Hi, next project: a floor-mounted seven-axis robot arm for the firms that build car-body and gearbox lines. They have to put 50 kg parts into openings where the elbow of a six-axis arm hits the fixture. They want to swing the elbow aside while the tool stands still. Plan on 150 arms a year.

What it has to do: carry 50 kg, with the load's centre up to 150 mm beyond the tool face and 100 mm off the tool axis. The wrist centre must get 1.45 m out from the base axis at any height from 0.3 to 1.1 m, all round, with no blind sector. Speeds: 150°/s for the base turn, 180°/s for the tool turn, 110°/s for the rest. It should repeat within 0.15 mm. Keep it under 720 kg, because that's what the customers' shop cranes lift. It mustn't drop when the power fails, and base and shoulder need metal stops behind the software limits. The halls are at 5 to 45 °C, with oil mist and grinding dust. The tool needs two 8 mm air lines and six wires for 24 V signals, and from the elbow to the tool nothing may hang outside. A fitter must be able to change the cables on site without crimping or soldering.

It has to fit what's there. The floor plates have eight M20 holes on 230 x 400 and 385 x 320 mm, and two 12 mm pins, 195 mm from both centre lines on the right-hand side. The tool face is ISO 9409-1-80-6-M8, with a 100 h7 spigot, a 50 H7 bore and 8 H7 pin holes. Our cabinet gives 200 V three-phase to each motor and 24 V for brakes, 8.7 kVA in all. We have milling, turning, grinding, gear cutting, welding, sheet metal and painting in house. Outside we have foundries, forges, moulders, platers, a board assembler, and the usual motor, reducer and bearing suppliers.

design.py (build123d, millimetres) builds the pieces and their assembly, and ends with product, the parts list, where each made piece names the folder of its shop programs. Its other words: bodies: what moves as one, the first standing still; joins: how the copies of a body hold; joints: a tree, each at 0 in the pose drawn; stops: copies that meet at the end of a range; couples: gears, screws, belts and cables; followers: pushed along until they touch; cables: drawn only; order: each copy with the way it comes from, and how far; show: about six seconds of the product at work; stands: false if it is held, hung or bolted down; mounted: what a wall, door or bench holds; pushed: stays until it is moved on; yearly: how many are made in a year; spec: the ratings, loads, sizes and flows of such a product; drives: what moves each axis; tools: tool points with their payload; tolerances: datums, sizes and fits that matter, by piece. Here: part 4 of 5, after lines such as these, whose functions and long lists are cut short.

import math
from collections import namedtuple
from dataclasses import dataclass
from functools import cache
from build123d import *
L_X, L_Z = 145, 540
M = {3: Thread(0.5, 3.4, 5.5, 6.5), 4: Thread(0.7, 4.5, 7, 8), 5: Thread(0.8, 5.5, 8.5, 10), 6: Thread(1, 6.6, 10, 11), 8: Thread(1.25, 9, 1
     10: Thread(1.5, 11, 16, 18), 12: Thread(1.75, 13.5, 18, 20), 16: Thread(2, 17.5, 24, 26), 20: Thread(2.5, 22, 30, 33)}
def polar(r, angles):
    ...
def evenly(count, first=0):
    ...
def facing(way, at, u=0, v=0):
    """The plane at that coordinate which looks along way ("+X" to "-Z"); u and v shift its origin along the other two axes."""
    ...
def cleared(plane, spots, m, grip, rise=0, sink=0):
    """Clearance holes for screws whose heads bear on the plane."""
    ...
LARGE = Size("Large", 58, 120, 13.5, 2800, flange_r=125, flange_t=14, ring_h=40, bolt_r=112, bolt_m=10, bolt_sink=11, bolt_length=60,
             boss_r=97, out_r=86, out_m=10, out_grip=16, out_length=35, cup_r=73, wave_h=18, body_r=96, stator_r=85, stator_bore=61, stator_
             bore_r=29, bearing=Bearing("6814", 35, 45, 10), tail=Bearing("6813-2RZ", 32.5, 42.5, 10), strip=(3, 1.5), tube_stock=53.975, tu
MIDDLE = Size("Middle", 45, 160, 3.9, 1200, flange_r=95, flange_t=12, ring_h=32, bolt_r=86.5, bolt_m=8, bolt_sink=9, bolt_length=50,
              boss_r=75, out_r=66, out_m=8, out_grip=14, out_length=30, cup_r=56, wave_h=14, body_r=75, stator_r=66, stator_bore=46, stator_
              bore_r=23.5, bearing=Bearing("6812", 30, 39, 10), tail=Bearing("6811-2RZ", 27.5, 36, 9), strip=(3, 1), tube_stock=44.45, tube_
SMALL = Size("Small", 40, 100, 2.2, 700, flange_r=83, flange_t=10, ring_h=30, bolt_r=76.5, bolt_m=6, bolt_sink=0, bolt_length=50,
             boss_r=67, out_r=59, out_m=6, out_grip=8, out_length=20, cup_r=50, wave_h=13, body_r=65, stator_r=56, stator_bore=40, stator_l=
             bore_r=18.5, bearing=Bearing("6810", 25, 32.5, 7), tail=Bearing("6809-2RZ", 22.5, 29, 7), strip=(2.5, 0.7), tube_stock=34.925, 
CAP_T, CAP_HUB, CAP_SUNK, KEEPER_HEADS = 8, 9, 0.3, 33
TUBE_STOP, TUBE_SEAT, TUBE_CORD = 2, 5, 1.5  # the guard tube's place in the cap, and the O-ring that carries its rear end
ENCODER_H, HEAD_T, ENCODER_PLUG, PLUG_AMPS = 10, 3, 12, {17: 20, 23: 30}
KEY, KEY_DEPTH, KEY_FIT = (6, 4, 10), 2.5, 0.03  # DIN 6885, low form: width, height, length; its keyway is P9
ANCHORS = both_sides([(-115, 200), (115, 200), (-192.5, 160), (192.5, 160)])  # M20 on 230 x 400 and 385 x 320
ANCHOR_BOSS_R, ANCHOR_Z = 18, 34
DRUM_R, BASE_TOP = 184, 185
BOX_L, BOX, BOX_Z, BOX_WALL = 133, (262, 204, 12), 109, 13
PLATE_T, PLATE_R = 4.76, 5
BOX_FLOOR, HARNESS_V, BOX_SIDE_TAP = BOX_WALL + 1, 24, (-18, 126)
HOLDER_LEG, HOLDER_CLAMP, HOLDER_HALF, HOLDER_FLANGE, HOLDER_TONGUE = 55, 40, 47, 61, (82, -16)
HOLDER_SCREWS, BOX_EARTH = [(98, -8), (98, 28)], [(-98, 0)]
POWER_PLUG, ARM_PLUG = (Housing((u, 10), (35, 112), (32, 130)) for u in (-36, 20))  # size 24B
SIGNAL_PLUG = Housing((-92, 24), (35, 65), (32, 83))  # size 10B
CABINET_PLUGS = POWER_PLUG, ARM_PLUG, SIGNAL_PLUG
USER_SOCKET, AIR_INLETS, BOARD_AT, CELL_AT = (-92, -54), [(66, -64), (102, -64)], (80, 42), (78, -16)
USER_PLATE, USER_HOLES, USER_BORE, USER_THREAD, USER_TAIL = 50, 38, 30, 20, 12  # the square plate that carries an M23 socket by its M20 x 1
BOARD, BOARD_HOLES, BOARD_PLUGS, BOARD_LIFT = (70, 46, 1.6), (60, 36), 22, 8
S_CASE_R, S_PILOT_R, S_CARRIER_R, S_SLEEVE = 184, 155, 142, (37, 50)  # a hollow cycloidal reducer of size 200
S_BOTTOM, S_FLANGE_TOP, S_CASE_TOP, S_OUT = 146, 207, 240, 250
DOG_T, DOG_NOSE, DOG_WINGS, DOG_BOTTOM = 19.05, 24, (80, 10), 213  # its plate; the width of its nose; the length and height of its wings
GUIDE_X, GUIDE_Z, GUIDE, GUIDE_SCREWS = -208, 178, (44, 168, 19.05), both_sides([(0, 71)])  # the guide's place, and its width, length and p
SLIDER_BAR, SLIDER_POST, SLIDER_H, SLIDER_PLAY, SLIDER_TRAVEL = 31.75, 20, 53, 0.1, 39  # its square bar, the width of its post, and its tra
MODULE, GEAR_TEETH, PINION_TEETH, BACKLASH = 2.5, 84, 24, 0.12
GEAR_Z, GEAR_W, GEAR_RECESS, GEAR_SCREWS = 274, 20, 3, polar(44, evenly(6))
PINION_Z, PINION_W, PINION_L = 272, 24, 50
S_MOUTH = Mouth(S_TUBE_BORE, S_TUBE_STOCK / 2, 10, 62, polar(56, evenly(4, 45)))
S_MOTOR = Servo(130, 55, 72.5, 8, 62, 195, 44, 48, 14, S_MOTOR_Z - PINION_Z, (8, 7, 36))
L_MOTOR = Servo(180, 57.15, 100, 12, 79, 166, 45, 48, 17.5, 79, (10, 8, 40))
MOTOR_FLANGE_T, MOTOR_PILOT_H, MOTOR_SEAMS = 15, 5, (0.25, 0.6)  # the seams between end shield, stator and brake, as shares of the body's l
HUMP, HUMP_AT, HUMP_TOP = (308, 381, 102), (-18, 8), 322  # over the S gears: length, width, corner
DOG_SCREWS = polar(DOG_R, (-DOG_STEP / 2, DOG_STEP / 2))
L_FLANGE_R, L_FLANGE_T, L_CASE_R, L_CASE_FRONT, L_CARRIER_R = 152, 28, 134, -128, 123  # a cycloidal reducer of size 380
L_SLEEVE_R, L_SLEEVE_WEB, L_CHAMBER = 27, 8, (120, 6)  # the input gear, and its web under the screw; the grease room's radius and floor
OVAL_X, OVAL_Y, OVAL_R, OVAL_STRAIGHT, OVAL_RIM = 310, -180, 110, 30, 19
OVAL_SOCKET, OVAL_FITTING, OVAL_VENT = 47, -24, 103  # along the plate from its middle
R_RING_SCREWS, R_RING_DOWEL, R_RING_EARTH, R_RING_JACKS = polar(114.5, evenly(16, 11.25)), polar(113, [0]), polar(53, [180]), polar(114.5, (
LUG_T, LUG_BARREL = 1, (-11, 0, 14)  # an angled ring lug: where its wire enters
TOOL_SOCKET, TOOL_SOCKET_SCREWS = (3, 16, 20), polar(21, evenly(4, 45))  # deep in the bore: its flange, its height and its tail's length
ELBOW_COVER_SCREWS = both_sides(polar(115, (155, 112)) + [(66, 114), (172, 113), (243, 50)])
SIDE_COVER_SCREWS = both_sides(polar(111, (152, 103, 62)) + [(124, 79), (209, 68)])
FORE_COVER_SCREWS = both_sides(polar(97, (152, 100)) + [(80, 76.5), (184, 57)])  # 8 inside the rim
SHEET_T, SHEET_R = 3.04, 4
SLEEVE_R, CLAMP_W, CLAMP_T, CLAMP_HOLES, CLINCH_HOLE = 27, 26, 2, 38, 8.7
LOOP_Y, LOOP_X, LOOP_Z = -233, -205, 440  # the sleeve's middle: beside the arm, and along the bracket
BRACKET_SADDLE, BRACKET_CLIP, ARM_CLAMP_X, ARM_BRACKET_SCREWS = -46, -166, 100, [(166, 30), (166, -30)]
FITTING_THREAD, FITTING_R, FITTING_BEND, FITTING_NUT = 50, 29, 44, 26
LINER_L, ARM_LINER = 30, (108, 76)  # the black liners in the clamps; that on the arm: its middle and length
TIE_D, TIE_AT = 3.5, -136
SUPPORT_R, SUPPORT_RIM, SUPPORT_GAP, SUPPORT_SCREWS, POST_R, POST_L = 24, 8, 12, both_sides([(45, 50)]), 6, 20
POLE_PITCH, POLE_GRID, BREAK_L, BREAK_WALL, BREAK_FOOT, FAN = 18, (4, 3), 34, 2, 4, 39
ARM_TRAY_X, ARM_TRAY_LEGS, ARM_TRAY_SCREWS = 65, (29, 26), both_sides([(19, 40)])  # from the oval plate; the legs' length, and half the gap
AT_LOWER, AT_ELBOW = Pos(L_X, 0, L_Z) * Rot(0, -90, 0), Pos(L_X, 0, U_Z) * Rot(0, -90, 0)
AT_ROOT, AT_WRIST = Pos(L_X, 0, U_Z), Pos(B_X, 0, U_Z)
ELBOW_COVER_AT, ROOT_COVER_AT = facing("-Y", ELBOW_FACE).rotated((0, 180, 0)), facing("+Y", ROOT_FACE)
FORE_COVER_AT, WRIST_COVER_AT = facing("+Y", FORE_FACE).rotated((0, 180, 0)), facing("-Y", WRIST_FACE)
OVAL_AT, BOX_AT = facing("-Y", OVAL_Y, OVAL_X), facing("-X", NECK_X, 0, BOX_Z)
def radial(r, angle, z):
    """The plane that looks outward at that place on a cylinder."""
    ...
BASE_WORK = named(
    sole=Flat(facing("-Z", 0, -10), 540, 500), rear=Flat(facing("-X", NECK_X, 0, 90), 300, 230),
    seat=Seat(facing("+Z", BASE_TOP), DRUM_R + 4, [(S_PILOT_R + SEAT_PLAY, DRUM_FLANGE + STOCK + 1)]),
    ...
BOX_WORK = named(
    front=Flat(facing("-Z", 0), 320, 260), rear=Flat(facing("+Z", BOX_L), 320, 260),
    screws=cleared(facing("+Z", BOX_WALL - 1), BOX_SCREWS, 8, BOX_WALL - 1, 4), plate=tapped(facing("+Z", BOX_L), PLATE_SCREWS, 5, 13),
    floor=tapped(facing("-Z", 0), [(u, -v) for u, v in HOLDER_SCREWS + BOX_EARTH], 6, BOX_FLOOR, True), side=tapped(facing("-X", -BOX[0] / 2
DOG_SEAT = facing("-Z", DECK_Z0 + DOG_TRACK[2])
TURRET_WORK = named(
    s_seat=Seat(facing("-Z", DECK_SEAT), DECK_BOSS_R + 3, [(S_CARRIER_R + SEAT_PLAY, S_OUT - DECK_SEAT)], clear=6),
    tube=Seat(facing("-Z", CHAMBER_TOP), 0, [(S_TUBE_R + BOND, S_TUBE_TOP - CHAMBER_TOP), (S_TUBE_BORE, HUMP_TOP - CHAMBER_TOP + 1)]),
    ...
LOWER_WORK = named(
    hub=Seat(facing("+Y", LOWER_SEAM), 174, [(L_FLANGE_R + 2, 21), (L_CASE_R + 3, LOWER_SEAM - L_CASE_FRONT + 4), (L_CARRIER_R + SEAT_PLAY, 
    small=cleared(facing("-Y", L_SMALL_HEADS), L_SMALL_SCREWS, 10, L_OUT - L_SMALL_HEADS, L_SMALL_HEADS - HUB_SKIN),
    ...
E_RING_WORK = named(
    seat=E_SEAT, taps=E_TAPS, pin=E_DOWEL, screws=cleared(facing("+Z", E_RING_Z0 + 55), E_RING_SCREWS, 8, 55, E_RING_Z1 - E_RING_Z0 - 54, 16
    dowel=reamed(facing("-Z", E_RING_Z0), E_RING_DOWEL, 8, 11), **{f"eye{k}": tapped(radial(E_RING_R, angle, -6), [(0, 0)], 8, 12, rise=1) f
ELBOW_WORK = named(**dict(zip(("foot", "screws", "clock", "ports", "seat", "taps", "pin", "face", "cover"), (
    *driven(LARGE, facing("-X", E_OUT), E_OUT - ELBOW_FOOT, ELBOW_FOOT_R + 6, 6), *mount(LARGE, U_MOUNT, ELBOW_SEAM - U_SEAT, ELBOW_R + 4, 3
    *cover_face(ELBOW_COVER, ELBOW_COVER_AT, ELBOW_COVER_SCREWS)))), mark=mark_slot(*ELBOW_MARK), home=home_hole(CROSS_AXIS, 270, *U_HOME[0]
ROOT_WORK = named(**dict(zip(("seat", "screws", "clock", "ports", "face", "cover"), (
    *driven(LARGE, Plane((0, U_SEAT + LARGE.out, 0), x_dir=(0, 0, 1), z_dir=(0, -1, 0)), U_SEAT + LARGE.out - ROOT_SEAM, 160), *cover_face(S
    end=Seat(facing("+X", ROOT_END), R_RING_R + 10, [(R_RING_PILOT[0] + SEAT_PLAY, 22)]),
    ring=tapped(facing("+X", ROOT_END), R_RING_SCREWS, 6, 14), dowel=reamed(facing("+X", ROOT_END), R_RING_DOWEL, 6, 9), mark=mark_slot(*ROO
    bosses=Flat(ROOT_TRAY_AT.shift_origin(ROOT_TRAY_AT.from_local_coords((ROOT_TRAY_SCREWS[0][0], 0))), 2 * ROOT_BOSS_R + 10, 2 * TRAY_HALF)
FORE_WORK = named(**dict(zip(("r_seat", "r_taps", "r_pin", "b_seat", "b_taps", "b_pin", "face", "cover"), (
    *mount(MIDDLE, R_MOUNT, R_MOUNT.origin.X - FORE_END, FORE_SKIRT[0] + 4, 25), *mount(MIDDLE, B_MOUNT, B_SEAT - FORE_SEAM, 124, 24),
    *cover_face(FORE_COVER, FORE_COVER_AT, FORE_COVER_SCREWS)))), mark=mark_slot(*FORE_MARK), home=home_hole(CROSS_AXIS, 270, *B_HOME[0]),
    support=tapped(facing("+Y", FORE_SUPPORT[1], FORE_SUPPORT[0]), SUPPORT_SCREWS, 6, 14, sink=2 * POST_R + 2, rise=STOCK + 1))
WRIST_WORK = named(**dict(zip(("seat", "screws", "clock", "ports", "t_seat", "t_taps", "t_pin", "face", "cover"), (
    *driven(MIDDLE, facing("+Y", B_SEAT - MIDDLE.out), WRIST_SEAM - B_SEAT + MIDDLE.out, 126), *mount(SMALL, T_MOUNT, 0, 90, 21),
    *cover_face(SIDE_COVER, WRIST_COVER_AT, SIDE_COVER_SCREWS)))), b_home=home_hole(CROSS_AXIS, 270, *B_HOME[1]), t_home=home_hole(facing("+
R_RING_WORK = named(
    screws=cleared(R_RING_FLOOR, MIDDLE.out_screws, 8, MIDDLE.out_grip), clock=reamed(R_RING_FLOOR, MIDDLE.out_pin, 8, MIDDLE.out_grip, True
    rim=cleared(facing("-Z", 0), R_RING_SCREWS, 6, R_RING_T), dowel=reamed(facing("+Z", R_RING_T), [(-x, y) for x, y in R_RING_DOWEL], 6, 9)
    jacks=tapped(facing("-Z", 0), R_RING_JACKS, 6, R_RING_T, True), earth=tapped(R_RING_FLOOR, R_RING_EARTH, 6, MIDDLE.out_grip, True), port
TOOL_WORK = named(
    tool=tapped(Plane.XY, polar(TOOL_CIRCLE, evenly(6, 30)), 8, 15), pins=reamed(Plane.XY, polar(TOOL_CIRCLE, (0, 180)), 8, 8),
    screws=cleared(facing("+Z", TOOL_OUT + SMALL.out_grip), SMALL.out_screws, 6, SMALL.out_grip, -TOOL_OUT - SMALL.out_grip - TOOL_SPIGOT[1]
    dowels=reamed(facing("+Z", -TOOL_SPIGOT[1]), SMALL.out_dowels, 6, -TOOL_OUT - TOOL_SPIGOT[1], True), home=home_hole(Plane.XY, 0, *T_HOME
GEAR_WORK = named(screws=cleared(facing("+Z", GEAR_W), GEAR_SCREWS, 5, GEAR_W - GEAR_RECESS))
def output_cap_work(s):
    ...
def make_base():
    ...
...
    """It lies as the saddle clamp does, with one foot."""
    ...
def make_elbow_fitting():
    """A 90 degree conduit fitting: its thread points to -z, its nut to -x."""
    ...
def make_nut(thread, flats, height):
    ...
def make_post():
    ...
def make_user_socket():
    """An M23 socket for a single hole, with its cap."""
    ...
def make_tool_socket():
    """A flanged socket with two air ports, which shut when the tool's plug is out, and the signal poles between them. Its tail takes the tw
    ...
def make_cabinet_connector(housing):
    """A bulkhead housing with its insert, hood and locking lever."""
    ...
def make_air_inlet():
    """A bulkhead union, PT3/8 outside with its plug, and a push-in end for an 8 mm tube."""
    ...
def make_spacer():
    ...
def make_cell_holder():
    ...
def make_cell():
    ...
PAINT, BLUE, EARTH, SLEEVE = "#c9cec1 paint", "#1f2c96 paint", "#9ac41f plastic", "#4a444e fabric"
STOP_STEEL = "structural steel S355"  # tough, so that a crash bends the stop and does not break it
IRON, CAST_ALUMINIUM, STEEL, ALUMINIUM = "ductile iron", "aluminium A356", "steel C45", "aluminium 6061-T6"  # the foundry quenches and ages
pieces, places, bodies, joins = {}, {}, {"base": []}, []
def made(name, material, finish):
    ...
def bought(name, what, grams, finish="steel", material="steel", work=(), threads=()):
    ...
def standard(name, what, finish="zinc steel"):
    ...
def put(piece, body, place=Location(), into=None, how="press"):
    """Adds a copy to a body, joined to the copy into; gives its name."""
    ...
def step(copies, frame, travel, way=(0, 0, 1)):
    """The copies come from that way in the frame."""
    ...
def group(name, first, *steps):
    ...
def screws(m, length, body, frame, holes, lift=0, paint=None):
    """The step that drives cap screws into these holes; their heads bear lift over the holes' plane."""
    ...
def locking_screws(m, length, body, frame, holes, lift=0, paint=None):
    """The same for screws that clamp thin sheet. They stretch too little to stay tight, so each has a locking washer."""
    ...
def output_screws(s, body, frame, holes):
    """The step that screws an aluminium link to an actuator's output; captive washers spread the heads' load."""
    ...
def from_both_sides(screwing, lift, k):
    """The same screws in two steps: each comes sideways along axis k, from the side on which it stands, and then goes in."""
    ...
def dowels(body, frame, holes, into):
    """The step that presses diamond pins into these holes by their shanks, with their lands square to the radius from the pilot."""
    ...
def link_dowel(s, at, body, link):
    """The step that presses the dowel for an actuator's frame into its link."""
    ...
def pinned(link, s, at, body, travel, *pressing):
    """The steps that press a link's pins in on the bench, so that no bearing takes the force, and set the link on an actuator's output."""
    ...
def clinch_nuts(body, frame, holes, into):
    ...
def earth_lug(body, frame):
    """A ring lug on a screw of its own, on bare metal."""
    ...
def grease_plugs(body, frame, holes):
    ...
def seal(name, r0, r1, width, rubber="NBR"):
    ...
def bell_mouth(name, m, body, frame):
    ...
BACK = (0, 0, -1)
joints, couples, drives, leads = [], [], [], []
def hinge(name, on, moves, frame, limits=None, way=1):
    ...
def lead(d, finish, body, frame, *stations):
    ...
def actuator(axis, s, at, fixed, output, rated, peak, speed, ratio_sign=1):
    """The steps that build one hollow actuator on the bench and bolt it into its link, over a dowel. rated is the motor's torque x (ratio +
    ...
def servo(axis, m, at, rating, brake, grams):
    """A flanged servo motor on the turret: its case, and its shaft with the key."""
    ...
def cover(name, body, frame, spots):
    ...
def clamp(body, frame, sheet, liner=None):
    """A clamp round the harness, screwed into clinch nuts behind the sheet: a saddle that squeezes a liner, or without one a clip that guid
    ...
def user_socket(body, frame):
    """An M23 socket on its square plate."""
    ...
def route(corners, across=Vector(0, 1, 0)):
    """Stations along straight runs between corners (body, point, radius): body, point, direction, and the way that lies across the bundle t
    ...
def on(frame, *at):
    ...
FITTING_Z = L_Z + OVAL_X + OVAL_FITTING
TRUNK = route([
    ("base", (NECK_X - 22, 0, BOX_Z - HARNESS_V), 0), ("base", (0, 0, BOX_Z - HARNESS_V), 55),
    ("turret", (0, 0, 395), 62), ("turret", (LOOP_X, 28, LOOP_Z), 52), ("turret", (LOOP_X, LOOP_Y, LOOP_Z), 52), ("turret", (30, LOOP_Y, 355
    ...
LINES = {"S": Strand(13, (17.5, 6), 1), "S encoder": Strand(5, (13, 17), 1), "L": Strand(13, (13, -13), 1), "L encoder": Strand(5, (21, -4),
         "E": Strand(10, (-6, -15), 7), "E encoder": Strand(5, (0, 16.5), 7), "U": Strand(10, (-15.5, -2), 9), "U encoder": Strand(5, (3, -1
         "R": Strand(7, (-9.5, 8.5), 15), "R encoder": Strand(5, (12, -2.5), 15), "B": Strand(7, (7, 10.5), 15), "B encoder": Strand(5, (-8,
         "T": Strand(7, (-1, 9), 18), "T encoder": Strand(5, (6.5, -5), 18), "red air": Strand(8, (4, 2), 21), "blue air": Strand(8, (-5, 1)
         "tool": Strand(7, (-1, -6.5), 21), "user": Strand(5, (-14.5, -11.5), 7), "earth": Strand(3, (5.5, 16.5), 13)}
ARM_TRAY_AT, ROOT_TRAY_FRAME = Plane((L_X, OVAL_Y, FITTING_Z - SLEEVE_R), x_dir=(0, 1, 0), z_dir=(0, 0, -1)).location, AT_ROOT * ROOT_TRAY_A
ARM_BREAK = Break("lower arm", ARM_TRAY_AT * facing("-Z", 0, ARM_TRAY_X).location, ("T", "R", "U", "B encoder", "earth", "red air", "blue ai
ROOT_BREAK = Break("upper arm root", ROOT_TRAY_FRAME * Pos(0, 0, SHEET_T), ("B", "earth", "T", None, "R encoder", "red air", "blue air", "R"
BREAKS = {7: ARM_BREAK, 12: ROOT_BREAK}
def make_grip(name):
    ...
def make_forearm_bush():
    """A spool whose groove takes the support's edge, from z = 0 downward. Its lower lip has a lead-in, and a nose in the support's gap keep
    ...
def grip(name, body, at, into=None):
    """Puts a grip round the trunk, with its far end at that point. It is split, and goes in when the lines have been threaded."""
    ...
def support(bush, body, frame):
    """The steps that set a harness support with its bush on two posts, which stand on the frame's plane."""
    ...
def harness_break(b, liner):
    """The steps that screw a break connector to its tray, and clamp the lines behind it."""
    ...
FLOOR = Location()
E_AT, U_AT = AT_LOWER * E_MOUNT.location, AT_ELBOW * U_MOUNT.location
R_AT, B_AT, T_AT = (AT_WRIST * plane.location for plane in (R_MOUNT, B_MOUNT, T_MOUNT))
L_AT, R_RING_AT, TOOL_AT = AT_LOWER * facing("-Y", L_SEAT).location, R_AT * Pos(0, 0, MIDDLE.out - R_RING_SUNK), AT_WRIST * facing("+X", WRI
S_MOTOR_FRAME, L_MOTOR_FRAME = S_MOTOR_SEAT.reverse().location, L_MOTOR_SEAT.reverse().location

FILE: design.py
PLATE_AT = BOX_AT.location * Pos(0, 0, BOX_L)
PLATE_OUT, PLATE_IN = PLATE_AT * Pos(0, 0, PLATE_T), lambda u, v: PLATE_AT * facing("-Z", 0, u, v).location
OVAL_FRAME = AT_LOWER * OVAL_AT.location
FITTING_AT, OVAL_SOCKET_AT = (OVAL_FRAME * Pos(u, 0, PLATE_T) for u in (OVAL_FITTING, OVAL_SOCKET))
HOLDER_FRAME = BOX_AT.location * HOLDER_AT.location
BASE_LUG_AT, ROOT_LUG_AT = BOX_AT.location * Pos(*BOX_EARTH[0], BOX_FLOOR) * Rot(0, 0, 90), R_RING_AT * R_RING_WORK.earth.plane.location * Pos(*R_RING_EARTH[0])
ARM_FACE = AT_LOWER * facing("-Y", OVAL_Y).location

hinge("S", "base", "turret", Pos(0, 0, S_FLANGE_TOP), [-180, 180])
hinge("L", "turret", "lower arm", L_AT, [-60, 125], -1)
hinge("E", "lower arm", "elbow support", E_AT, [-170, 170])
hinge("U", "elbow support", "upper arm root", U_AT, [-35, 215], -1)
hinge("R", "upper arm root", "forearm", R_AT, [-170, 170], -1)
hinge("B", "forearm", "wrist", B_AT, [-125, 125])
hinge("T", "wrist", "flange", T_AT, [-180, 180])

# Base and S axis
S_RATIO, L_RATIO = 34.86, 139
S_REDUCER, L_REDUCER = f"hollow cycloidal reducer, size 200, ratio {S_RATIO}, with main bearings", f"cycloidal reducer, size 380, ratio {L_RATIO}, with main bearings and input gear"
base = put(made("Base", IRON, PAINT), "base")
S_SEAL = seal("S output seal", S_CARRIER_R, S_CARRIER_R + BIG_SEAL[0], BIG_SEAL[1])
anchor_washers = step([put(standard("Anchor washer", "ISO7089 M20", PAINT), "base", Pos(*spot, ANCHOR_Z)) for spot in ANCHORS], FLOOR, 10)
anchors = step([put(bought("Anchor bolt", "anchor bolt M20 with socket head", 250, PAINT, threads=[(True, 20, M[20].pitch, -18, -ANCHOR_Z - 3)]), "base", Pos(*spot, ANCHOR_Z + 3)) for spot in ANCHORS], FLOOR, 75)
s_case = put(bought("S reducer case", S_REDUCER, 17000, PAINT, work=S_CASE_WORK), "base")
s_carrier = put(bought("S reducer carrier", S_REDUCER, 36000, work=S_CARRIER_WORK), "turret")
s_sleeve = put(bought("S reducer input", S_REDUCER, 3000, work=S_SLEEVE_WORK), "S input")
centre_gear = put(made("Centre gear", "case-hardening steel 16MnCr5", "steel"), "S input", Pos(0, 0, GEAR_Z))
turret = put(made("Turret", IRON, PAINT), "turret")
s_tube = put(made("S guard tube", "stainless steel 304", "stainless steel"), "turret", FLOOR, turret, "glue")
PINION_TURN = Rot(0, 0, 180 / PINION_TEETH)
s_motor, s_key = servo("S", S_MOTOR, S_MOTOR_FRAME, "4 kW, 12.6 N m", 19, 15000)
places["S motor shaft"][0], places["S motor key"][0] = S_MOTOR_FRAME * PINION_TURN, S_MOTOR_FRAME * PINION_TURN * servo_key(S_MOTOR)
PINION_AT = S_MOTOR_FRAME * PINION_TURN * facing("-Z", S_MOTOR.shaft_l).location
pinion = put(made("Pinion", "case-hardening steel 16MnCr5", "steel"), "S rotor", PINION_AT)
hinge("S input", "turret", "S input", Pos(0, 0, GEAR_Z))
couples += [{"follows": "S input", "drive": "S", "ratio": S_RATIO - 1, "between": [s_sleeve, s_carrier], "unit": True},  # one less, as the motor rides on the carrier
            {"follows": "S rotor", "drive": "S input", "ratio": GEAR_TEETH / PINION_TEETH, "between": [pinion, centre_gear]}]
drives.append({"joint": "S", "by": s_motor, "rated": 1190, "peak": 3550, "speed": 170, "brake": True})  # 12.6 and 37.8 N m x 118.5 x 0.8
GUIDE_AT, DOG_AT = Pos(GUIDE_X, 0, GUIDE_Z), facing("+X", DOG_SCREWS[0][0] - DOG_T / 2, 0, DOG_SEAT.origin.Z).location
SLIDER_AT = GUIDE_AT * Pos(0, SLIDER_TRAVEL, SLIDER_PLAY)
stop_guide, dog = put(made("S stop guide", STOP_STEEL, PAINT), "base", GUIDE_AT), put(made("S dog", STOP_STEEL, PAINT), "turret", DOG_AT)
stop_slider = put(made("S stop slider", STOP_STEEL, "zinc steel"), "S stop", SLIDER_AT)
joints.append({"name": "S stop", "type": "slide", "on": "base", "moves": "S stop", "at": SLIDER_AT.position, "axis": [0, 1, 0], "range": [-2 * SLIDER_TRAVEL, 0]})
order = [
    group("pedestal", base, dowels("base", FLOOR, BASE_WORK.dowel, base),  # on a stand, as five of the turret's screws go in from below
          group("S reducer", [s_case, s_carrier, s_sleeve], step(put(S_SEAL, "base", facing("-Z", S_CASE_TOP).location, s_case), FLOOR, 25), step(put(S_SEAL, "base", Pos(0, 0, S_BOTTOM), s_case), FLOOR, 15, BACK),
                step(put(standard("S tube seal", "ORING {}x{}".format(*S_TUBE_SEAL), "black rubber"), "turret", Pos(0, 0, S_TUBE_SEAL_Z)), FLOOR, 15, BACK), grease_plugs("base", FLOOR, S_CASE_WORK.drain)),
          step("@S reducer", FLOOR, 60), screws(12, 40, "base", FLOOR, BASE_WORK.case, S_FLANGE_TOP - BASE_TOP, PAINT), dowels("turret", FLOOR, S_CARRIER_WORK.dowel, s_carrier),
          group("S stop", stop_guide, step(stop_slider, FLOOR, SLIDER_H + 2, BACK)), step("@S stop", FLOOR, 70), screws(12, 35, "base", FLOOR, BASE_WORK.stop, GUIDE[2]),
          step(centre_gear, FLOOR, 15), screws(5, 25, "S input", Pos(0, 0, GEAR_Z), GEAR_WORK.screws),
          group("turret", turret, step(s_tube, FLOOR, 90, BACK), step(dog, FLOOR, 15, BACK), screws(10, 25, "turret", FLOOR, TURRET_WORK.dog, DOG_WINGS[1], PAINT)), step("@turret", FLOOR, 180),
          *[screws(12, 90, "turret", FLOOR, holes, paint=PAINT) for holes in (TURRET_WORK.carrier, TURRET_WORK.sunk)], screws(12, 110, "turret", FLOOR, S_CARRIER_WORK.under),
          *bell_mouth("S", S_MOUTH, "turret", S_CARRIER_WORK.mouth.plane.location)),
    {"put": ["@pedestal"]}, *from_both_sides(anchor_washers, 10, 1), *from_both_sides(anchors, 75, 1), grease_plugs("turret", FLOOR, TURRET_WORK.grease), grease_plugs("turret", FLOOR, TURRET_WORK.l_outlet),
    group("S motor", s_motor, step(s_key, S_MOTOR_FRAME * PINION_TURN, 15, (1, 0, 0)), step(pinion, S_MOTOR_FRAME, PINION_L + 5),
          step(put(made("End washer", STEEL, "blackened steel"), "S rotor", S_MOTOR_FRAME * Pos(0, 0, S_MOTOR.shaft_l)), S_MOTOR_FRAME, 10), screws(8, 20, "S rotor", S_MOTOR_FRAME, servo_shaft_work(S_MOTOR).end, WASHER_T)),
    step("@S motor", FLOOR, 400), screws(8, 30, "turret", FLOOR, TURRET_WORK.s_motor, MOTOR_FLANGE_T)]

# L axis and lower arm
l_case = put(bought("L reducer case", L_REDUCER, 13000), "turret", L_AT)
l_carrier = put(bought("L reducer carrier", L_REDUCER, 30000, work=L_CARRIER_WORK), "lower arm", L_AT)
l_input = put(bought("L reducer input", L_REDUCER, 1300), "L rotor", L_MOTOR_FRAME)
l_motor, l_key = servo("L", L_MOTOR, L_MOTOR_FRAME, "4.4 kW, 28.4 N m", 30, 25000)  # the brake holds 1.5 times the arm stretched out with its load
couples.append({"follows": "L rotor", "drive": "L", "ratio": -L_RATIO, "between": [l_input, l_carrier], "unit": True})
drives.append({"joint": "L", "by": l_motor, "rated": 3150, "peak": 7900, "speed": 130, "brake": True})  # 28.4 and 71.1 N m x 139 x 0.8
lower_arm = put(made("Lower arm", IRON, PAINT), "lower arm", AT_LOWER)
e_ring = put(made("E ring", IRON, PAINT), "lower arm", E_AT)
order += [
    group("L reducer", [l_case, l_carrier, l_input], dowels("lower arm", L_AT, L_CARRIER_WORK.dowel, l_carrier)), step("@L reducer", L_AT, 110), screws(10, 45, "turret", FLOOR, TURRET_WORK.l_case, L_FLANGE_T),
    step(put(seal("L output seal", L_CARRIER_R, L_CARRIER_R + BIG_SEAL[0], BIG_SEAL[1]), "turret", L_AT * facing("-Z", L_FRONT).location, l_case), L_AT, 25),
    group("L motor", l_motor, step(l_key, L_MOTOR_FRAME, 15, (1, 0, 0))), step("@L motor", L_MOTOR_FRAME, 120, BACK), screws(12, 35, "turret", FLOOR, TURRET_WORK.l_motor, MOTOR_FLANGE_T),
    screws(8, 25, "L rotor", L_MOTOR_FRAME, servo_shaft_work(L_MOTOR).end, L_SLEEVE_WEB), group("lower arm", lower_arm, dowels("lower arm", AT_LOWER, LOWER_WORK.dowel, lower_arm)), step("@lower arm", L_AT, 300),
    screws(10, 50, "lower arm", AT_LOWER, LOWER_WORK.small), screws(16, 55, "lower arm", AT_LOWER, LOWER_WORK.large), grease_plugs("lower arm", AT_LOWER, LOWER_WORK.grease),
    group("E ring", e_ring, link_dowel(LARGE, E_AT, "lower arm", e_ring)), step("@E ring", E_AT, 20), screws(8, 70, "lower arm", E_AT, E_RING_WORK.screws, paint=PAINT)]

# Elbow. The controller limits the acceleration of L and U and the speed of S by pose and load, so that the E and R bearings stay within their running moment. An emergency stop is of category 1, on a ramp within the same limits.
# Only a power cut stops the arm by its brakes: L's 30 N m then put 1970 N m on the E bearing, or 2400 with the gear's friction, which its static rating bears 3.7 times.
elbow = put(made("Elbow support", CAST_ALUMINIUM, PAINT), "elbow support", AT_ELBOW)
order += actuator("E", LARGE, E_AT, "lower arm", "elbow support", 1225, 2230, 130)
# Four of the E screws stand inside the elbow, whose top is closed. The U actuator is not in yet, so a straight driver of 300 goes in upright through the cover's window and stands over each.
order += [*pinned(elbow, LARGE, E_AT, "elbow support", 30, link_dowel(LARGE, U_AT, "elbow support", elbow)), *from_both_sides(output_screws(LARGE, "elbow support", AT_ELBOW, ELBOW_WORK.screws), 80, 1)]
order += [step(put(made("Mark plate", "mild steel S235", PAINT), "lower arm", E_AT), E_AT, 50, (-1, 0, 0)), *[locking_screws(4, 8, "lower arm", E_AT, holes) for holes in MARK_PLATE_WORK]]
order += actuator("U", LARGE, U_AT, "elbow support", "upper arm root", 1225, 2230, 130, -1)
root = put(made("Upper arm root", CAST_ALUMINIUM, PAINT), "upper arm root", AT_ROOT)
order += [*pinned(root, LARGE, U_AT, "upper arm root", 320, dowels("upper arm root", AT_ROOT, ROOT_WORK.dowel, root)), output_screws(LARGE, "upper arm root", AT_ROOT, ROOT_WORK.screws)]

# Forearm and wrist, built on the bench
forearm, wrist = put(made("Forearm", CAST_ALUMINIUM, PAINT), "forearm", AT_WRIST), put(made("Wrist housing", CAST_ALUMINIUM, PAINT), "wrist", AT_WRIST)

order += [
    group("forearm", forearm, *[link_dowel(MIDDLE, at, "forearm", forearm) for at in (R_AT, B_AT)],
          *actuator("R", MIDDLE, R_AT, "forearm", "upper arm root", 470, 1100, 130),
          *pinned(put(made("R ring", STEEL, PAINT), "upper arm root", R_RING_AT), MIDDLE, R_AT, "upper arm root", 20),
          screws(8, MIDDLE.out_length, "upper arm root", R_RING_AT, R_RING_WORK.screws), *earth_lug("upper arm root", ROOT_LUG_AT),
          *actuator("B", MIDDLE, B_AT, "forearm", "wrist", 470, 1100, 130),
          *pinned(wrist, MIDDLE, B_AT, "wrist", 210, link_dowel(SMALL, T_AT, "wrist", wrist)), output_screws(MIDDLE, "wrist", AT_WRIST, WRIST_WORK.screws),
          *actuator("T", SMALL, T_AT, "wrist", "flange", 165, 440, 200),
          *pinned(put(made("Tool flange", STEEL, "polished steel"), "flange", TOOL_AT), SMALL, T_AT, "flange", 20), screws(6, SMALL.out_length, "flange", TOOL_AT, TOOL_WORK.screws)),
    step("@forearm", T_AT, 30), *from_both_sides(screws(6, 40, "upper arm root", R_RING_AT, R_RING_WORK.rim, paint=PAINT), 42, 2)]

# The harness is three finished looms, which meet at the two breaks. Their plugs and modules pass the guard tubes one by one, and every grip is split and goes on afterwards, so no contact is ever pulled.
# The wrist loom goes in by the forearm's window, back through R and on through B and T; the elbow loom by the elbow's window, on through U and down through E.
SOCKET_AT, FORE_SUPPORT_AT = T_AT * Pos(0, 0, SMALL.out + CAP_HUB), AT_WRIST * FORE_WORK.support.plane.location
bush = lambda axis, s, at, body, tube: grip(f"{axis} harness bush", body, on(at, 0, 0, s.out + CAP_HUB), tube)
root_tray = put(made("Root tray", "mild steel S235", "zinc steel"), "upper arm root", ROOT_TRAY_FRAME)
order += [
    step(put(bought("Tool socket", "hybrid tool socket: 2 air ports 8 with shut-off valves, 6 poles 24 V 2 A, keyed, with push-in ports and a plug at its rear", 90, "black plastic", "PA6-GF30"), "flange", SOCKET_AT), T_AT, 50),
    screws(3, 8, "flange", T_AT, output_cap_work(SMALL).socket, TOOL_SOCKET[0]), step(bush("B", MIDDLE, B_AT, "wrist", "Middle guard tube-2"), B_AT, 65),
    *support("Forearm bush", "forearm", FORE_SUPPORT_AT), screws(6, 35, "forearm", AT_WRIST, FORE_WORK.support, POST_L + SHEET_T),
    group("root tray", root_tray, clinch_nuts("upper arm root", ROOT_TRAY_FRAME, ROOT_TRAY_NUTS, root_tray)), step("@root tray", ROOT_TRAY_FRAME, 70), locking_screws(6, 16, "upper arm root", AT_ROOT, ROOT_WORK.tray, SHEET_T),
    *harness_break(ROOT_BREAK, "Root liner"), step(bush("U", LARGE, U_AT, "upper arm root", "Large guard tube-2"), U_AT, 90)]

# The base loom comes with the oval plate on it. The elbow loom, not yet gripped in E, is drawn out of the window, plugged and clamped on the plate's tray, and taken back as the plate goes on.
# The base loom's other end then goes along the brackets and down through S, and its modules clip into the connector plate. The covers come last.
BOARD_FRAME, CELL_FRAME = PLATE_IN(*BOARD_AT) * Pos(0, 0, BOARD_LIFT), PLATE_IN(*CELL_AT)
spacer = bought("Spacer", "hexagon spacer M3 x 8, male and female", 2, "brass", "brass", threads=[(True, 3, 0.5, 0, -4), (False, 3, 0.5, BOARD_LIFT, 2)])
holder = put(bought("Cell holder", "cell clip holder, AA, with leads", 6, "black plastic", "PP"), "base", CELL_FRAME)
fitting = bought("Elbow fitting", "conduit fitting, 90 degrees, M50 x 1.5", 420, PAINT, "aluminium", threads=[(True, FITTING_THREAD, 1.5, 0, -14)])
harness_holder, cable_bracket, arm_bracket = (put(made(name, "mild steel S235", PAINT), body, frame) for name, body, frame in (
    ("Harness holder", "base", HOLDER_FRAME), ("Cable bracket", "turret", BRACKET_AT.location), ("Arm bracket", "lower arm", ARM_FACE)))
BASE_LINER_END = on(HOLDER_FRAME, -SLEEVE_R, 0, HOLDER_CLAMP + LINER_L / 2)
TURRET_LINER_END, ARM_LINER_END = Vector(LOOP_X, BRACKET_SADDLE - LINER_L / 2, LOOP_Z), Vector(L_X, LOOP_Y, L_Z + ARM_LINER[0] + ARM_LINER[1] / 2)
arm_tray = put(made("Lower arm tray", "mild steel S235", "zinc steel"), "lower arm", ARM_TRAY_AT)
order += [
    group("oval plate", put(made("Oval plate", "mild steel S235", PAINT), "lower arm", OVAL_FRAME), step(put(fitting, "lower arm", FITTING_AT), FITTING_AT, 20),
          step(put(bought("Fitting nut", "lock nut M50 x 1.5", 45, "brass", "brass", threads=[(False, FITTING_THREAD, 1.5, 0, 7)]), "lower arm", OVAL_FRAME * Pos(OVAL_FITTING, 0, -7)), FITTING_AT, 15, BACK),
          *user_socket("lower arm", OVAL_SOCKET_AT), step(put(standard("Vent plug", "ISO4026 M4x4"), "lower arm", OVAL_FRAME * Pos(OVAL_VENT, 0, PLATE_T)), OVAL_FRAME, 8),
          group("lower arm tray", arm_tray, *[clinch_nuts("lower arm", ARM_TRAY_AT, holes, arm_tray) for holes in (ARM_TRAY_NUTS, ARM_TRAY_LEG_NUTS)]), step("@lower arm tray", OVAL_FRAME, 20, BACK),
          screws(6, 12, "lower arm", OVAL_FRAME, cleared(facing("+Z", PLATE_T), OVAL_TRAY_SCREWS, 6, PLATE_T), paint=PAINT), *harness_break(ARM_BREAK, "Lower arm liner")),
    step("@oval plate", OVAL_FRAME, ARM_TRAY_X + TRAY_END + 10), locking_screws(6, 16, "lower arm", AT_LOWER, LOWER_WORK.plate, PLATE_T, PAINT),
    {"put": [bush("E", LARGE, E_AT, "elbow support", "Large guard tube-1")], "path": [[0, 0, 28], [0, -200, 75]]},
    group("arm bracket", arm_bracket, clinch_nuts("lower arm", ARM_FACE, ARM_BRACKET_NUTS, arm_bracket)), step("@arm bracket", ARM_FACE, 30), locking_screws(6, 12, "lower arm", AT_LOWER, LOWER_WORK.bracket, SHEET_T, PAINT),
    *clamp("lower arm", ARM_FACE * Pos(ARM_CLAMP_X, 0, ARM_BRACKET_H), SHEET_T, grip("Arm liner", "lower arm", ARM_LINER_END)),
    step(grip("S harness bush", "turret", (0, 0, HUMP_TOP), turret), FLOOR, 20),
    step(put(made("Connector box", CAST_ALUMINIUM, PAINT), "base", BOX_AT.location), PLATE_AT, 20), screws(8, 25, "base", BOX_AT.location, BOX_WORK.screws), *earth_lug("base", BASE_LUG_AT),
    group("harness holder", harness_holder, clinch_nuts("base", HOLDER_FRAME, HOLDER_NUTS, harness_holder), *clamp("base", HOLDER_FRAME * radial(0, 180, HOLDER_CLAMP).location, SHEET_T,
          grip("Base liner", "base", BASE_LINER_END))),
    step("@harness holder", PLATE_AT, BOX_L + HOLDER_LEG), locking_screws(6, 16, "base", BOX_AT.location, cleared(facing("+Z", BOX_FLOOR + SHEET_T), HOLDER_SCREWS, 6, SHEET_T)),
    group("connector plate", put(made("Connector plate", "mild steel S235", PAINT), "base", PLATE_AT),
          step([put(bought(name, what, grams, "dark grey paint", "aluminium"), "base", PLATE_OUT * Pos(*plug.at)) for plug, (name, what, grams) in zip(CABINET_PLUGS, (
              ("Power connector", "heavy-duty connector 24B, modular, 400 V, 6 poles of 100 A, 12 of 10 A and earth", 900),
              ("Arm connector", "heavy-duty connector 24B, modular, 400 V, 15 poles of 40 A, 12 of 10 A and earth", 850), ("Encoder connector", "heavy-duty connector 10B, 42 poles, screened", 520)))], PLATE_AT, 25),
          screws(4, 10, "base", PLATE_AT, PLATE_WORK.plugs, 4), *user_socket("base", PLATE_OUT * Pos(*USER_SOCKET)),
          step([put(bought("Air inlet", "bulkhead union PT3/8 to tube 8, with plug", 75, "brass", "brass", threads=[(True, 22, 1.5, 0, -12)]), "base", PLATE_OUT * Pos(*at)) for at in AIR_INLETS], PLATE_AT, 30),
          step([put(spacer, "base", PLATE_IN(*at)) for at in PLATE_WORK.board.spots], BOARD_FRAME, 10), step(put(made("Battery board", "FR4", "green plastic"), "base", BOARD_FRAME), BOARD_FRAME, 10),
          screws(3, 6, "base", BOARD_FRAME, cleared(facing("+Z", BOARD[2]), square(BOARD_HOLES), 3, BOARD[2])),
          step(holder, CELL_FRAME, 10), screws(3, 6, "base", CELL_FRAME, cleared(facing("+Z", 2), [(-34, 0), (34, 0)], 3, 2)),
          step(put(bought("Backup cell", "lithium cell ER6, AA, 3.6 V", 17, "#7a2a8a plastic"), "base", CELL_FRAME * facing("+X", -25.15, 0, 9.15).location, holder, "clamp"), CELL_FRAME, 20)),
    step("@connector plate", PLATE_AT, 40), screws(5, 16, "base", BOX_AT.location, BOX_WORK.plate, PLATE_T),
    group("cable bracket", cable_bracket, clinch_nuts("turret", BRACKET_AT.location, BRACKET_NUTS, cable_bracket)), step("@cable bracket", FLOOR, 40), locking_screws(8, 20, "turret", FLOOR, TURRET_WORK.bracket, PLATE_T),
    *[s for y, liner in ((BRACKET_SADDLE, grip("Turret liner", "turret", TURRET_LINER_END)), (BRACKET_CLIP, None)) for s in clamp("turret", facing("+X", LOOP_X - SLEEVE_R, y, LOOP_Z).location, PLATE_T, liner)],
    *cover("Elbow cover", "elbow support", AT_ELBOW * ELBOW_COVER_AT.location, ELBOW_COVER_SCREWS), *cover("Side cover", "upper arm root", AT_ROOT * ROOT_COVER_AT.location, SIDE_COVER_SCREWS),
    *cover("Forearm cover", "forearm", AT_WRIST * FORE_COVER_AT.location, FORE_COVER_SCREWS), *cover("Side cover", "wrist", AT_WRIST * WRIST_COVER_AT.location, SIDE_COVER_SCREWS)]


# ================================================================ harness
def fan(body, start, end, way):
    """An S of two arcs, between a line's place in the bundle and its pole."""
    chord = (end - start).normalized()
    return [(body, start, way), (body, (start + end) / 2, chord * 2 * chord.dot(way) - way), (body, end, way)]


def cable(name, finish, source, branch=None):
    """A line from a spot on the connector plate, along the trunk where it lies in the bundle, then by a branch: a straight run, and corners to its plug. It is one cable in each loom."""
    d, lie, last = LINES[name]
    looms = [[("base", on(PLATE_AT, *source), Vector(1, 0, 0))]]
    for k, corner in enumerate(TRUNK[:last + 1]):
        looms[-1] += [(body, at + across * lie[0] + way.cross(across) * lie[1], way) for body, at, way, across in corner]
        if k in BREAKS and name in BREAKS[k].lines:
            (body, face, lines), (_, at, way) = BREAKS[k], looms[-1][-1]
            before, behind = (on(face, side * BREAK_L / 2, *poles()[lines.index(name)]) for side in (-1, 1))
            abreast = at + way * (before - at).dot(way)
            if (abreast - at).length > FAN:
                looms[-1] += fan(body, abreast - way * FAN, before, way)
            else:  # it spreads in the bend
                looms[-1][-1] = (body, before, way)
            looms.append(fan(body, behind, abreast + way * (BREAK_L + FAN), way))
    if branch:
        body, run, *spots = branch
        _, at, way = looms[-1][-1]
        looms[-1] += [station[:3] for corner in route([(body, spot, 3.1 * d) for spot in (at, at + way * run, *spots)])[1:] for station in corner]
    return [{"d": d, "finish": finish, "through": [list(station) for station in loom]} for loom in looms]


def to_actuator(s, at, side, *approach):
    """The corners (x, how far outside the plug, and how far over it) by which a cable comes to the motor's plug (side 1) or the encoder's."""
    (entry, height), (u, v) = plug_entry(s.plug if side > 0 else ENCODER_PLUG), s.plugs[side < 0]
    return [on(at, x, -v - math.copysign(1, v) * out, s.back - height - lift) for x, out, lift in (*approach, (u + entry, 0, 0))]


def to_servo(m, at, side, *approach):
    x, y, z = servo_plugs(m)[side < 0]
    return [*approach, on(at, x, y, z + 55), on(at, x, y, z)]


def motor_cables(axis, body, run, spots):
    """The power and the encoder cable of an axis."""
    k, depth = "SLEURBT".index(axis), PLATE_T - 14
    (u, v), (signal_u, signal_v), across = (POWER_PLUG if k < 2 else ARM_PLUG).at, SIGNAL_PLUG.at, 8 * (k % 2 * 2 - 1)
    return [*cable(axis, "orange plastic", (u + across, v + (24 * k if k < 2 else 12 * (k - 4)), depth), (body, run, *spots(1))),
            *cable(f"{axis} encoder", "green plastic", (signal_u + across, signal_v + 8 * (k - 3), depth), (body, run, *spots(-1)))]


def sleeve(*stations):
    return {"d": 2 * SLEEVE_R, "finish": SLEEVE, "through": [list(station[:3]) for station in stations]}


def tie(body, at, way, head):
    plane, angles = Plane(at, x_dir=head, z_dir=way), [*evenly(8), 360]
    spots, ways = polar(SLEEVE_R + 1 - TIE_D / 2, angles), polar(1, [angle + 90 for angle in angles])
    return {"d": TIE_D, "finish": "white plastic", "through": [[body, plane.from_local_coords((u, v + 1, 0)), plane.from_local_coords((*along, 0)) - plane.origin] for (u, v), along in zip(spots, ways)]}


USER_PINS = lambda u: (USER_SOCKET[0] + u, USER_SOCKET[1], PLATE_T + SHEET_T - USER_TAIL)
EARTH_PIN = lambda u: (POWER_PLUG.at[0] + u, POWER_PLUG.at[1] - 44, PLATE_T - 14)
harness = [
    *motor_cables("S", "turret", 240, lambda side: to_servo(S_MOTOR, S_MOTOR_FRAME, side)),
    *motor_cables("L", "turret", 240, lambda side: [(26 + 6 * side, 62, 420), on(L_MOTOR_FRAME, *servo_plugs(L_MOTOR)[side < 0][:2], -24), on(L_MOTOR_FRAME, *servo_plugs(L_MOTOR)[side < 0])]),
    *motor_cables("E", "lower arm", 50, lambda side: [(L_X - 84 * side, -139, FITTING_Z), *to_actuator(LARGE, E_AT, side, (-112, 0, 0))]),
    *motor_cables("U", "elbow support", 55, lambda side: to_actuator(LARGE, U_AT, side, (-110, 0, 0))),
    *motor_cables("R", "forearm", 58, lambda side: to_actuator(MIDDLE, R_AT, side, (-91, 5, 18), (-52, 0, 0))),
    *motor_cables("B", "forearm", 70, lambda side: to_actuator(MIDDLE, B_AT, side, (-75, 0, 0))),
    *motor_cables("T", "wrist", 75, lambda side: to_actuator(SMALL, T_AT, side, (-80, 0, 0))),
    *[loom for colour, at in zip(("red", "blue"), AIR_INLETS) for loom in cable(f"{colour} air", f"{colour} plastic", (*at, PLATE_T - 22))],
    *cable("tool", "grey plastic", USER_PINS(-4)),
    *cable("user", "grey plastic", USER_PINS(4), ("lower arm", 34, (L_X - 52, -155, FITTING_Z - 12), on(OVAL_SOCKET_AT, 0, 52, -32), on(OVAL_SOCKET_AT, 0, 0, -32), on(OVAL_SOCKET_AT, 0, 0, SHEET_T - USER_TAIL))),
    *cable("earth", EARTH, EARTH_PIN(-6), ("upper arm root", 12, on(ROOT_LUG_AT * Pos(0, 0, 20), *LUG_BARREL), on(ROOT_LUG_AT, *LUG_BARREL))),
    sleeve(("base", BASE_LINER_END, (1, 0, 0)), *TRUNK[1], ("base", (0, 0, BASE_TOP), (0, 0, 1))),
    sleeve(TRUNK[2][1], *TRUNK[3]),
    sleeve(("turret", TURRET_LINER_END, (0, -1, 0)), *TRUNK[4], *TRUNK[5], *TRUNK[6], ("lower arm", ARM_LINER_END - (0, 0, ARM_LINER[1]), (0, 0, 1))),
    sleeve(("lower arm", ARM_LINER_END, (0, 0, 1)), TRUNK[7][0]),
    tie("base", TRUNK[1][0][1], (1, 0, 0), (0, 0, -1)), tie("turret", (LOOP_X, TIE_AT, LOOP_Z), (0, 1, 0), (0, 0, 1)), tie(*TRUNK[5][1][:3], (0, -1, 0))]
leads.append({"d": 4, "finish": EARTH, "through": [["base", at, (1, 0, 0)] for at in (on(PLATE_AT, *EARTH_PIN(6)), on(BASE_LUG_AT, *LUG_BARREL))]})
lead(2.5, "red plastic", "base", PLATE_AT, ((CELL_AT[0] + 28, CELL_AT[1], -8), (1, 0, 0)), ((CELL_AT[0] + 35, 0, -24), (0, 1, -0.6)), ((BOARD_AT[0] + 28, 20, -32), (-0.5, 1, 0)), ((BOARD_AT[0] + BOARD_PLUGS, BOARD_AT[1], -17), (0, 0, 1)))
lead(3, "black plastic", "base", PLATE_AT, ((BOARD_AT[0] - BOARD_PLUGS, BOARD_AT[1], -17), (0, 0, -1)), ((-10, 70, -42), (-1, 0, 0)), ((SIGNAL_PLUG.at[0] + 8, 53, PLATE_T - 14), (0, 0, 1)))

def copies(piece, shape):
    return [shape.moved(place) for place in places[piece]]


if __name__ == "__main__":
    assembly = Compound(children=[
        *copies("Base", make_base()),  # Base
        *copies("Centre gear", make_centre_gear()),  # Centre gear
        *copies("Turret", make_turret()),  # Turret
        *copies("Pinion", make_pinion()),  # Pinion
        *copies("S guard tube", make_s_guard_tube()),  # S guard tube
        *copies("End washer", make_end_washer()),  # End washer
        *copies("S bell mouth", make_bell_mouth(S_MOUTH)),  # S bell mouth
        *copies("S dog", make_s_dog()),  # S dog
        *copies("S stop guide", make_s_stop_guide()),  # S stop guide
        *copies("S stop slider", make_s_stop_slider()),  # S stop slider
        *copies("Lower arm", make_lower_arm()),  # Lower arm
        *copies("E ring", make_e_ring()),  # E ring
        *copies("Large frame", make_frame(LARGE)),  # Large frame
        *copies("Large shaft", make_shaft(LARGE)),  # Large shaft
        *copies("Large bearing shield", make_bearing_shield(LARGE)),  # Large bearing shield
        *copies("Large rear cover", make_rear_cover(LARGE)),  # Large rear cover
        *copies("Large output cap", make_output_cap(LARGE)),  # Large output cap
        *copies("Large guard tube", make_guard_tube(LARGE)),  # Large guard tube
        *copies("Large bearing retainer", make_bearing_retainer(LARGE)),  # Large bearing retainer
        *copies("Large bell mouth", make_bell_mouth(LARGE.mouth)),  # Large bell mouth
        *copies("Elbow support", make_elbow_support()),  # Elbow support
        *copies("Mark plate", make_mark_plate()),  # Mark plate
        *copies("Upper arm root", make_upper_arm_root()),  # Upper arm root
        *copies("Forearm", make_forearm()),  # Forearm
        *copies("Middle frame", make_frame(MIDDLE)),  # Middle frame
        *copies("Middle shaft", make_shaft(MIDDLE)),  # Middle shaft
        *copies("Middle bearing shield", make_bearing_shield(MIDDLE)),  # Middle bearing shield
        *copies("Middle rear cover", make_rear_cover(MIDDLE)),  # Middle rear cover
        *copies("Middle output cap", make_output_cap(MIDDLE)),  # Middle output cap
        *copies("Middle guard tube", make_guard_tube(MIDDLE)),  # Middle guard tube
        *copies("Middle bearing retainer", make_bearing_retainer(MIDDLE)),  # Middle bearing retainer
        *copies("Middle bell mouth", make_bell_mouth(MIDDLE.mouth)),  # Middle bell mouth
        *copies("R ring", make_r_ring()),  # R ring
        *copies("Wrist housing", make_wrist_housing()),  # Wrist housing
        *copies("Small frame", make_frame(SMALL)),  # Small frame
        *copies("Small shaft", make_shaft(SMALL)),  # Small shaft
        *copies("Small bearing shield", make_bearing_shield(SMALL)),  # Small bearing shield
        *copies("Small rear cover", make_rear_cover(SMALL)),  # Small rear cover
        *copies("Small output cap", make_output_cap(SMALL)),  # Small output cap
        *copies("Small guard tube", make_guard_tube(SMALL)),  # Small guard tube
        *copies("Small bearing retainer", make_bearing_retainer(SMALL)),  # Small bearing retainer
        *copies("Small bell mouth", make_bell_mouth(SMALL.mouth)),  # Small bell mouth
        *copies("Tool flange", make_tool_flange()),  # Tool flange
        *copies("Harness holder", make_harness_holder()),  # Harness holder
        *copies("Cable bracket", make_cable_bracket()),  # Cable bracket
        *copies("Arm bracket", make_arm_bracket()),  # Arm bracket
        *copies("Connector box", make_connector_box()),  # Connector box
        *copies("Connector plate", make_connector_plate()),  # Connector plate
        *copies("Battery board", make_battery_board()),  # Battery board
        *copies("Oval plate", make_oval_plate()),  # Oval plate
        *copies("User plate", make_user_plate()),  # User plate
        *copies("Harness support", make_harness_support()),  # Harness support
        *copies("Lower arm tray", make_lower_arm_tray()),  # Lower arm tray
        *copies("Root tray", make_root_tray()),  # Root tray
        *copies("Elbow cover", make_elbow_cover()),  # Elbow cover
        *copies("Side cover", make_side_cover()),  # Side cover
        *copies("Forearm cover", make_forearm_cover()),  # Forearm cover
        *copies("Anchor washer", make_anchor_washer()),  # Anchor washer
        *copies("Anchor bolt", make_anchor_bolt()),  # Anchor bolt
        *copies("S reducer case", make_s_case()),  # S reducer case
        *copies("S reducer carrier", make_s_carrier()),  # S reducer carrier
        *copies("S reducer input", make_s_sleeve()),  # S reducer input
        *copies("S motor", make_servo_case(S_MOTOR)),  # S motor
        *copies("S motor shaft", make_servo_shaft(S_MOTOR)),  # S motor shaft
        *copies("S motor key", make_key(*S_MOTOR.key)),  # S motor key
        *copies("S output seal", make_lip_seal(S_CARRIER_R, S_CARRIER_R + BIG_SEAL[0], BIG_SEAL[1])),  # S output seal
        *copies("S tube seal", make_o_ring(*S_TUBE_SEAL)),  # S tube seal
        *copies("Grease plug M10", make_set_screw(10, 10)),  # Grease plug M10
        *copies("Grease plug M6", make_set_screw(6, 6)),  # Grease plug M6
        *copies("L reducer case", make_l_case()),  # L reducer case
        *copies("L reducer carrier", make_l_carrier()),  # L reducer carrier
        *copies("L reducer input", make_l_input_gear()),  # L reducer input
        *copies("L motor", make_servo_case(L_MOTOR)),  # L motor
        *copies("L motor shaft", make_servo_shaft(L_MOTOR)),  # L motor shaft
        *copies("L motor key", make_key(*L_MOTOR.key)),  # L motor key
        *copies("L output seal", make_lip_seal(L_CARRIER_R, L_CARRIER_R + BIG_SEAL[0], BIG_SEAL[1])),  # L output seal
        *copies("Large shaft seal", make_shaft_seal(LARGE)),  # Large shaft seal
        *copies("Large bearing outer", make_bearing_outer(LARGE.bearing)),  # Large bearing outer
        *copies("Large bearing inner", make_bearing_inner(LARGE.bearing)),  # Large bearing inner
        *copies("Large rear bearing outer", make_bearing_outer(LARGE.tail)),  # Large rear bearing outer
        *copies("Large rear bearing inner", make_bearing_inner(LARGE.tail)),  # Large rear bearing inner
        *copies("Large wave spring", make_wave_spring(LARGE)),  # Large wave spring
        *copies("Large stator", make_stator(LARGE)),  # Large stator
        *copies("Large magnet rotor", make_magnet_rotor(LARGE)),  # Large magnet rotor
        *copies("Brake key", make_key(*KEY)),  # Brake key
        *copies("Large brake field", make_brake_field(LARGE)),  # Large brake field
        *copies("Large brake disc", make_brake_disc(LARGE)),  # Large brake disc
        *copies("Large encoder head", make_encoder_head(LARGE)),  # Large encoder head
        *copies("Large encoder disc", make_encoder_disc(LARGE)),  # Large encoder disc
        *copies("Motor plug M23", make_angled_plug(LARGE.plug)),  # Motor plug M23
        *copies("Encoder plug", make_angled_plug(ENCODER_PLUG)),  # Encoder plug
        *copies("Large lead grommet", make_lead_grommet(LARGE)),  # Large lead grommet
        *copies("Lead grommet", make_lead_grommet(MIDDLE)),  # Lead grommet
        *copies("Motor earth lug", make_motor_lug()),  # Motor earth lug
        *copies("Large flexspline", make_flexspline(LARGE)),  # Large flexspline
        *copies("Large circular spline", make_circular_spline(LARGE)),  # Large circular spline
        *copies("Large wave generator", make_wave_generator(LARGE)),  # Large wave generator
        *copies("Large output seal", make_output_seal(LARGE)),  # Large output seal
        *copies("Large tube seal", make_o_ring(2 * LARGE.tube_r, TUBE_CORD)),  # Large tube seal
        *copies("Middle shaft seal", make_shaft_seal(MIDDLE)),  # Middle shaft seal
        *copies("Middle bearing outer", make_bearing_outer(MIDDLE.bearing)),  # Middle bearing outer
        *copies("Middle bearing inner", make_bearing_inner(MIDDLE.bearing)),  # Middle bearing inner
        *copies("Middle rear bearing outer", make_bearing_outer(MIDDLE.tail)),  # Middle rear bearing outer
        *copies("Middle rear bearing inner", make_bearing_inner(MIDDLE.tail)),  # Middle rear bearing inner
        *copies("Middle wave spring", make_wave_spring(MIDDLE)),  # Middle wave spring
        *copies("Middle stator", make_stator(MIDDLE)),  # Middle stator
        *copies("Middle magnet rotor", make_magnet_rotor(MIDDLE)),  # Middle magnet rotor
        *copies("Middle brake field", make_brake_field(MIDDLE)),  # Middle brake field
        *copies("Middle brake disc", make_brake_disc(MIDDLE)),  # Middle brake disc
        *copies("Middle encoder head", make_encoder_head(MIDDLE)),  # Middle encoder head
        *copies("Middle encoder disc", make_encoder_disc(MIDDLE)),  # Middle encoder disc
        *copies("Motor plug M17", make_angled_plug(MIDDLE.plug)),  # Motor plug M17
        *copies("Middle flexspline", make_flexspline(MIDDLE)),  # Middle flexspline
        *copies("Middle circular spline", make_circular_spline(MIDDLE)),  # Middle circular spline
        *copies("Middle wave generator", make_wave_generator(MIDDLE)),  # Middle wave generator
        *copies("Middle output seal", make_output_seal(MIDDLE)),  # Middle output seal
        *copies("Middle tube seal", make_o_ring(2 * MIDDLE.tube_r, TUBE_CORD)),  # Middle tube seal
        *copies("Earth lug", make_earth_lug()),  # Earth lug
        *copies("Small shaft seal", make_shaft_seal(SMALL)),  # Small shaft seal
        *copies("Small bearing outer", make_bearing_outer(SMALL.bearing)),  # Small bearing outer
        *copies("Small bearing inner", make_bearing_inner(SMALL.bearing)),  # Small bearing inner
        *copies("Small rear bearing outer", make_bearing_outer(SMALL.tail)),  # Small rear bearing outer
        *copies("Small rear bearing inner", make_bearing_inner(SMALL.tail)),  # Small rear bearing inner
        *copies("Small wave spring", make_wave_spring(SMALL)),  # Small wave spring
        *copies("Small stator", make_stator(SMALL)),  # Small stator
        *copies("Small magnet rotor", make_magnet_rotor(SMALL)),  # Small magnet rotor
        *copies("Small brake field", make_brake_field(SMALL)),  # Small brake field
        *copies("Small brake disc", make_brake_disc(SMALL)),  # Small brake disc
        *copies("Small encoder head", make_encoder_head(SMALL)),  # Small encoder head
        *copies("Small encoder disc", make_encoder_disc(SMALL)),  # Small encoder disc
        *copies("Small flexspline", make_flexspline(SMALL)),  # Small flexspline
        *copies("Small circular spline", make_circular_spline(SMALL)),  # Small circular spline
        *copies("Small wave generator", make_wave_generator(SMALL)),  # Small wave generator
        *copies("Small output seal", make_output_seal(SMALL)),  # Small output seal
        *copies("Small tube seal", make_o_ring(2 * SMALL.tube_r, TUBE_CORD)),  # Small tube seal
        *copies("Cell holder", make_cell_holder()),  # Cell holder
        *copies("Clinch nut", make_clinch_nut()),  # Clinch nut
        *copies("Saddle clamp", make_saddle_clamp()),  # Saddle clamp
        *copies("Power connector", make_cabinet_connector(POWER_PLUG)),  # Power connector
        *copies("Arm connector", make_cabinet_connector(ARM_PLUG)),  # Arm connector
        *copies("Encoder connector", make_cabinet_connector(SIGNAL_PLUG)),  # Encoder connector
        *copies("User socket", make_user_socket()),  # User socket
        *copies("Lock nut M20", make_nut(USER_THREAD, 24, 3)),  # Lock nut M20
        *copies("Tool socket", make_tool_socket()),  # Tool socket
        *copies("Air inlet", make_air_inlet()),  # Air inlet
        *copies("Spacer", make_spacer()),  # Spacer
        *copies("Backup cell", make_cell()),  # Backup cell
        *copies("Pipe clip", make_pipe_clip()),  # Pipe clip
        *copies("Elbow fitting", make_elbow_fitting()),  # Elbow fitting
        *copies("Fitting nut", make_nut(FITTING_THREAD, 60, 7)),  # Fitting nut
        *copies("Break connector", make_break_connector()),  # Break connector
        *copies("Post", make_post()),  # Post
        *copies("Base liner", make_grip("Base liner")),  # Base liner
        *copies("S harness bush", make_grip("S harness bush")),  # S harness bush
        *copies("Turret liner", make_grip("Turret liner")),  # Turret liner
        *copies("Arm liner", make_grip("Arm liner")),  # Arm liner
        *copies("Lower arm liner", make_grip("Lower arm liner")),  # Lower arm liner
        *copies("E harness bush", make_grip("E harness bush")),  # E harness bush
        *copies("U harness bush", make_grip("U harness bush")),  # U harness bush
        *copies("Root liner", make_grip("Root liner")),  # Root liner
        *copies("Forearm bush", make_forearm_bush()),  # Forearm bush
        *copies("B harness bush", make_grip("B harness bush")),  # B harness bush
        *copies("Vent plug", make_set_screw(4, 4)),  # Vent plug
        *copies("Set screw M3x5", make_set_screw(3, 5)),  # Set screw M3x5
        *copies("Screw M3x6", make_cap_screw(3, 6)),  # Screw M3x6
        *copies("Screw M3x8", make_cap_screw(3, 8)),  # Screw M3x8
        *copies("Screw M3x10", make_cap_screw(3, 10)),  # Screw M3x10
        *copies("Screw M3x25", make_cap_screw(3, 25)),  # Screw M3x25
        *copies("Locking screw M4x8", make_locking_screw(4, 8)),  # Locking screw M4x8
        *copies("Screw M4x10", make_cap_screw(4, 10)),  # Screw M4x10
        *copies("Screw M4x50", make_cap_screw(4, 50)),  # Screw M4x50
        *copies("Screw M4x55", make_cap_screw(4, 55)),  # Screw M4x55
        *copies("Screw M5x16", make_cap_screw(5, 16)),  # Screw M5x16
        *copies("Cover screw M5x16", make_cap_screw(5, 16)),  # Cover screw M5x16
        *copies("Screw M5x25", make_cap_screw(5, 25)),  # Screw M5x25
        *copies("Screw M5x30", make_cap_screw(5, 30)),  # Screw M5x30
        *copies("Diamond pin 6", make_diamond_pin(6)),  # Diamond pin 6
        *copies("Painted locking screw M6x10", make_locking_screw(6, 10)),  # Painted locking screw M6x10
        *copies("Screw M6x12", make_cap_screw(6, 12)),  # Screw M6x12
        *copies("Painted screw M6x12", make_cap_screw(6, 12)),  # Painted screw M6x12
        *copies("Painted locking screw M6x12", make_locking_screw(6, 12)),  # Painted locking screw M6x12
        *copies("Locking screw M6x16", make_locking_screw(6, 16)),  # Locking screw M6x16
        *copies("Painted locking screw M6x16", make_locking_screw(6, 16)),  # Painted locking screw M6x16
        *copies("Screw M6x20", make_cap_screw(6, 20)),  # Screw M6x20
        *copies("Screw M6x35", make_cap_screw(6, 35)),  # Screw M6x35
        *copies("Painted screw M6x40", make_cap_screw(6, 40)),  # Painted screw M6x40
        *copies("Screw M6x50", make_cap_screw(6, 50)),  # Screw M6x50
        *copies("Diamond pin 8", make_diamond_pin(8)),  # Diamond pin 8
        *copies("Screw M8x20", make_cap_screw(8, 20)),  # Screw M8x20
        *copies("Locking screw M8x20", make_locking_screw(8, 20)),  # Locking screw M8x20
        *copies("Screw M8x25", make_cap_screw(8, 25)),  # Screw M8x25
        *copies("Screw M8x30", make_cap_screw(8, 30)),  # Screw M8x30
        *copies("Washer screw M8x30", make_washer_screw(MIDDLE)),  # Washer screw M8x30
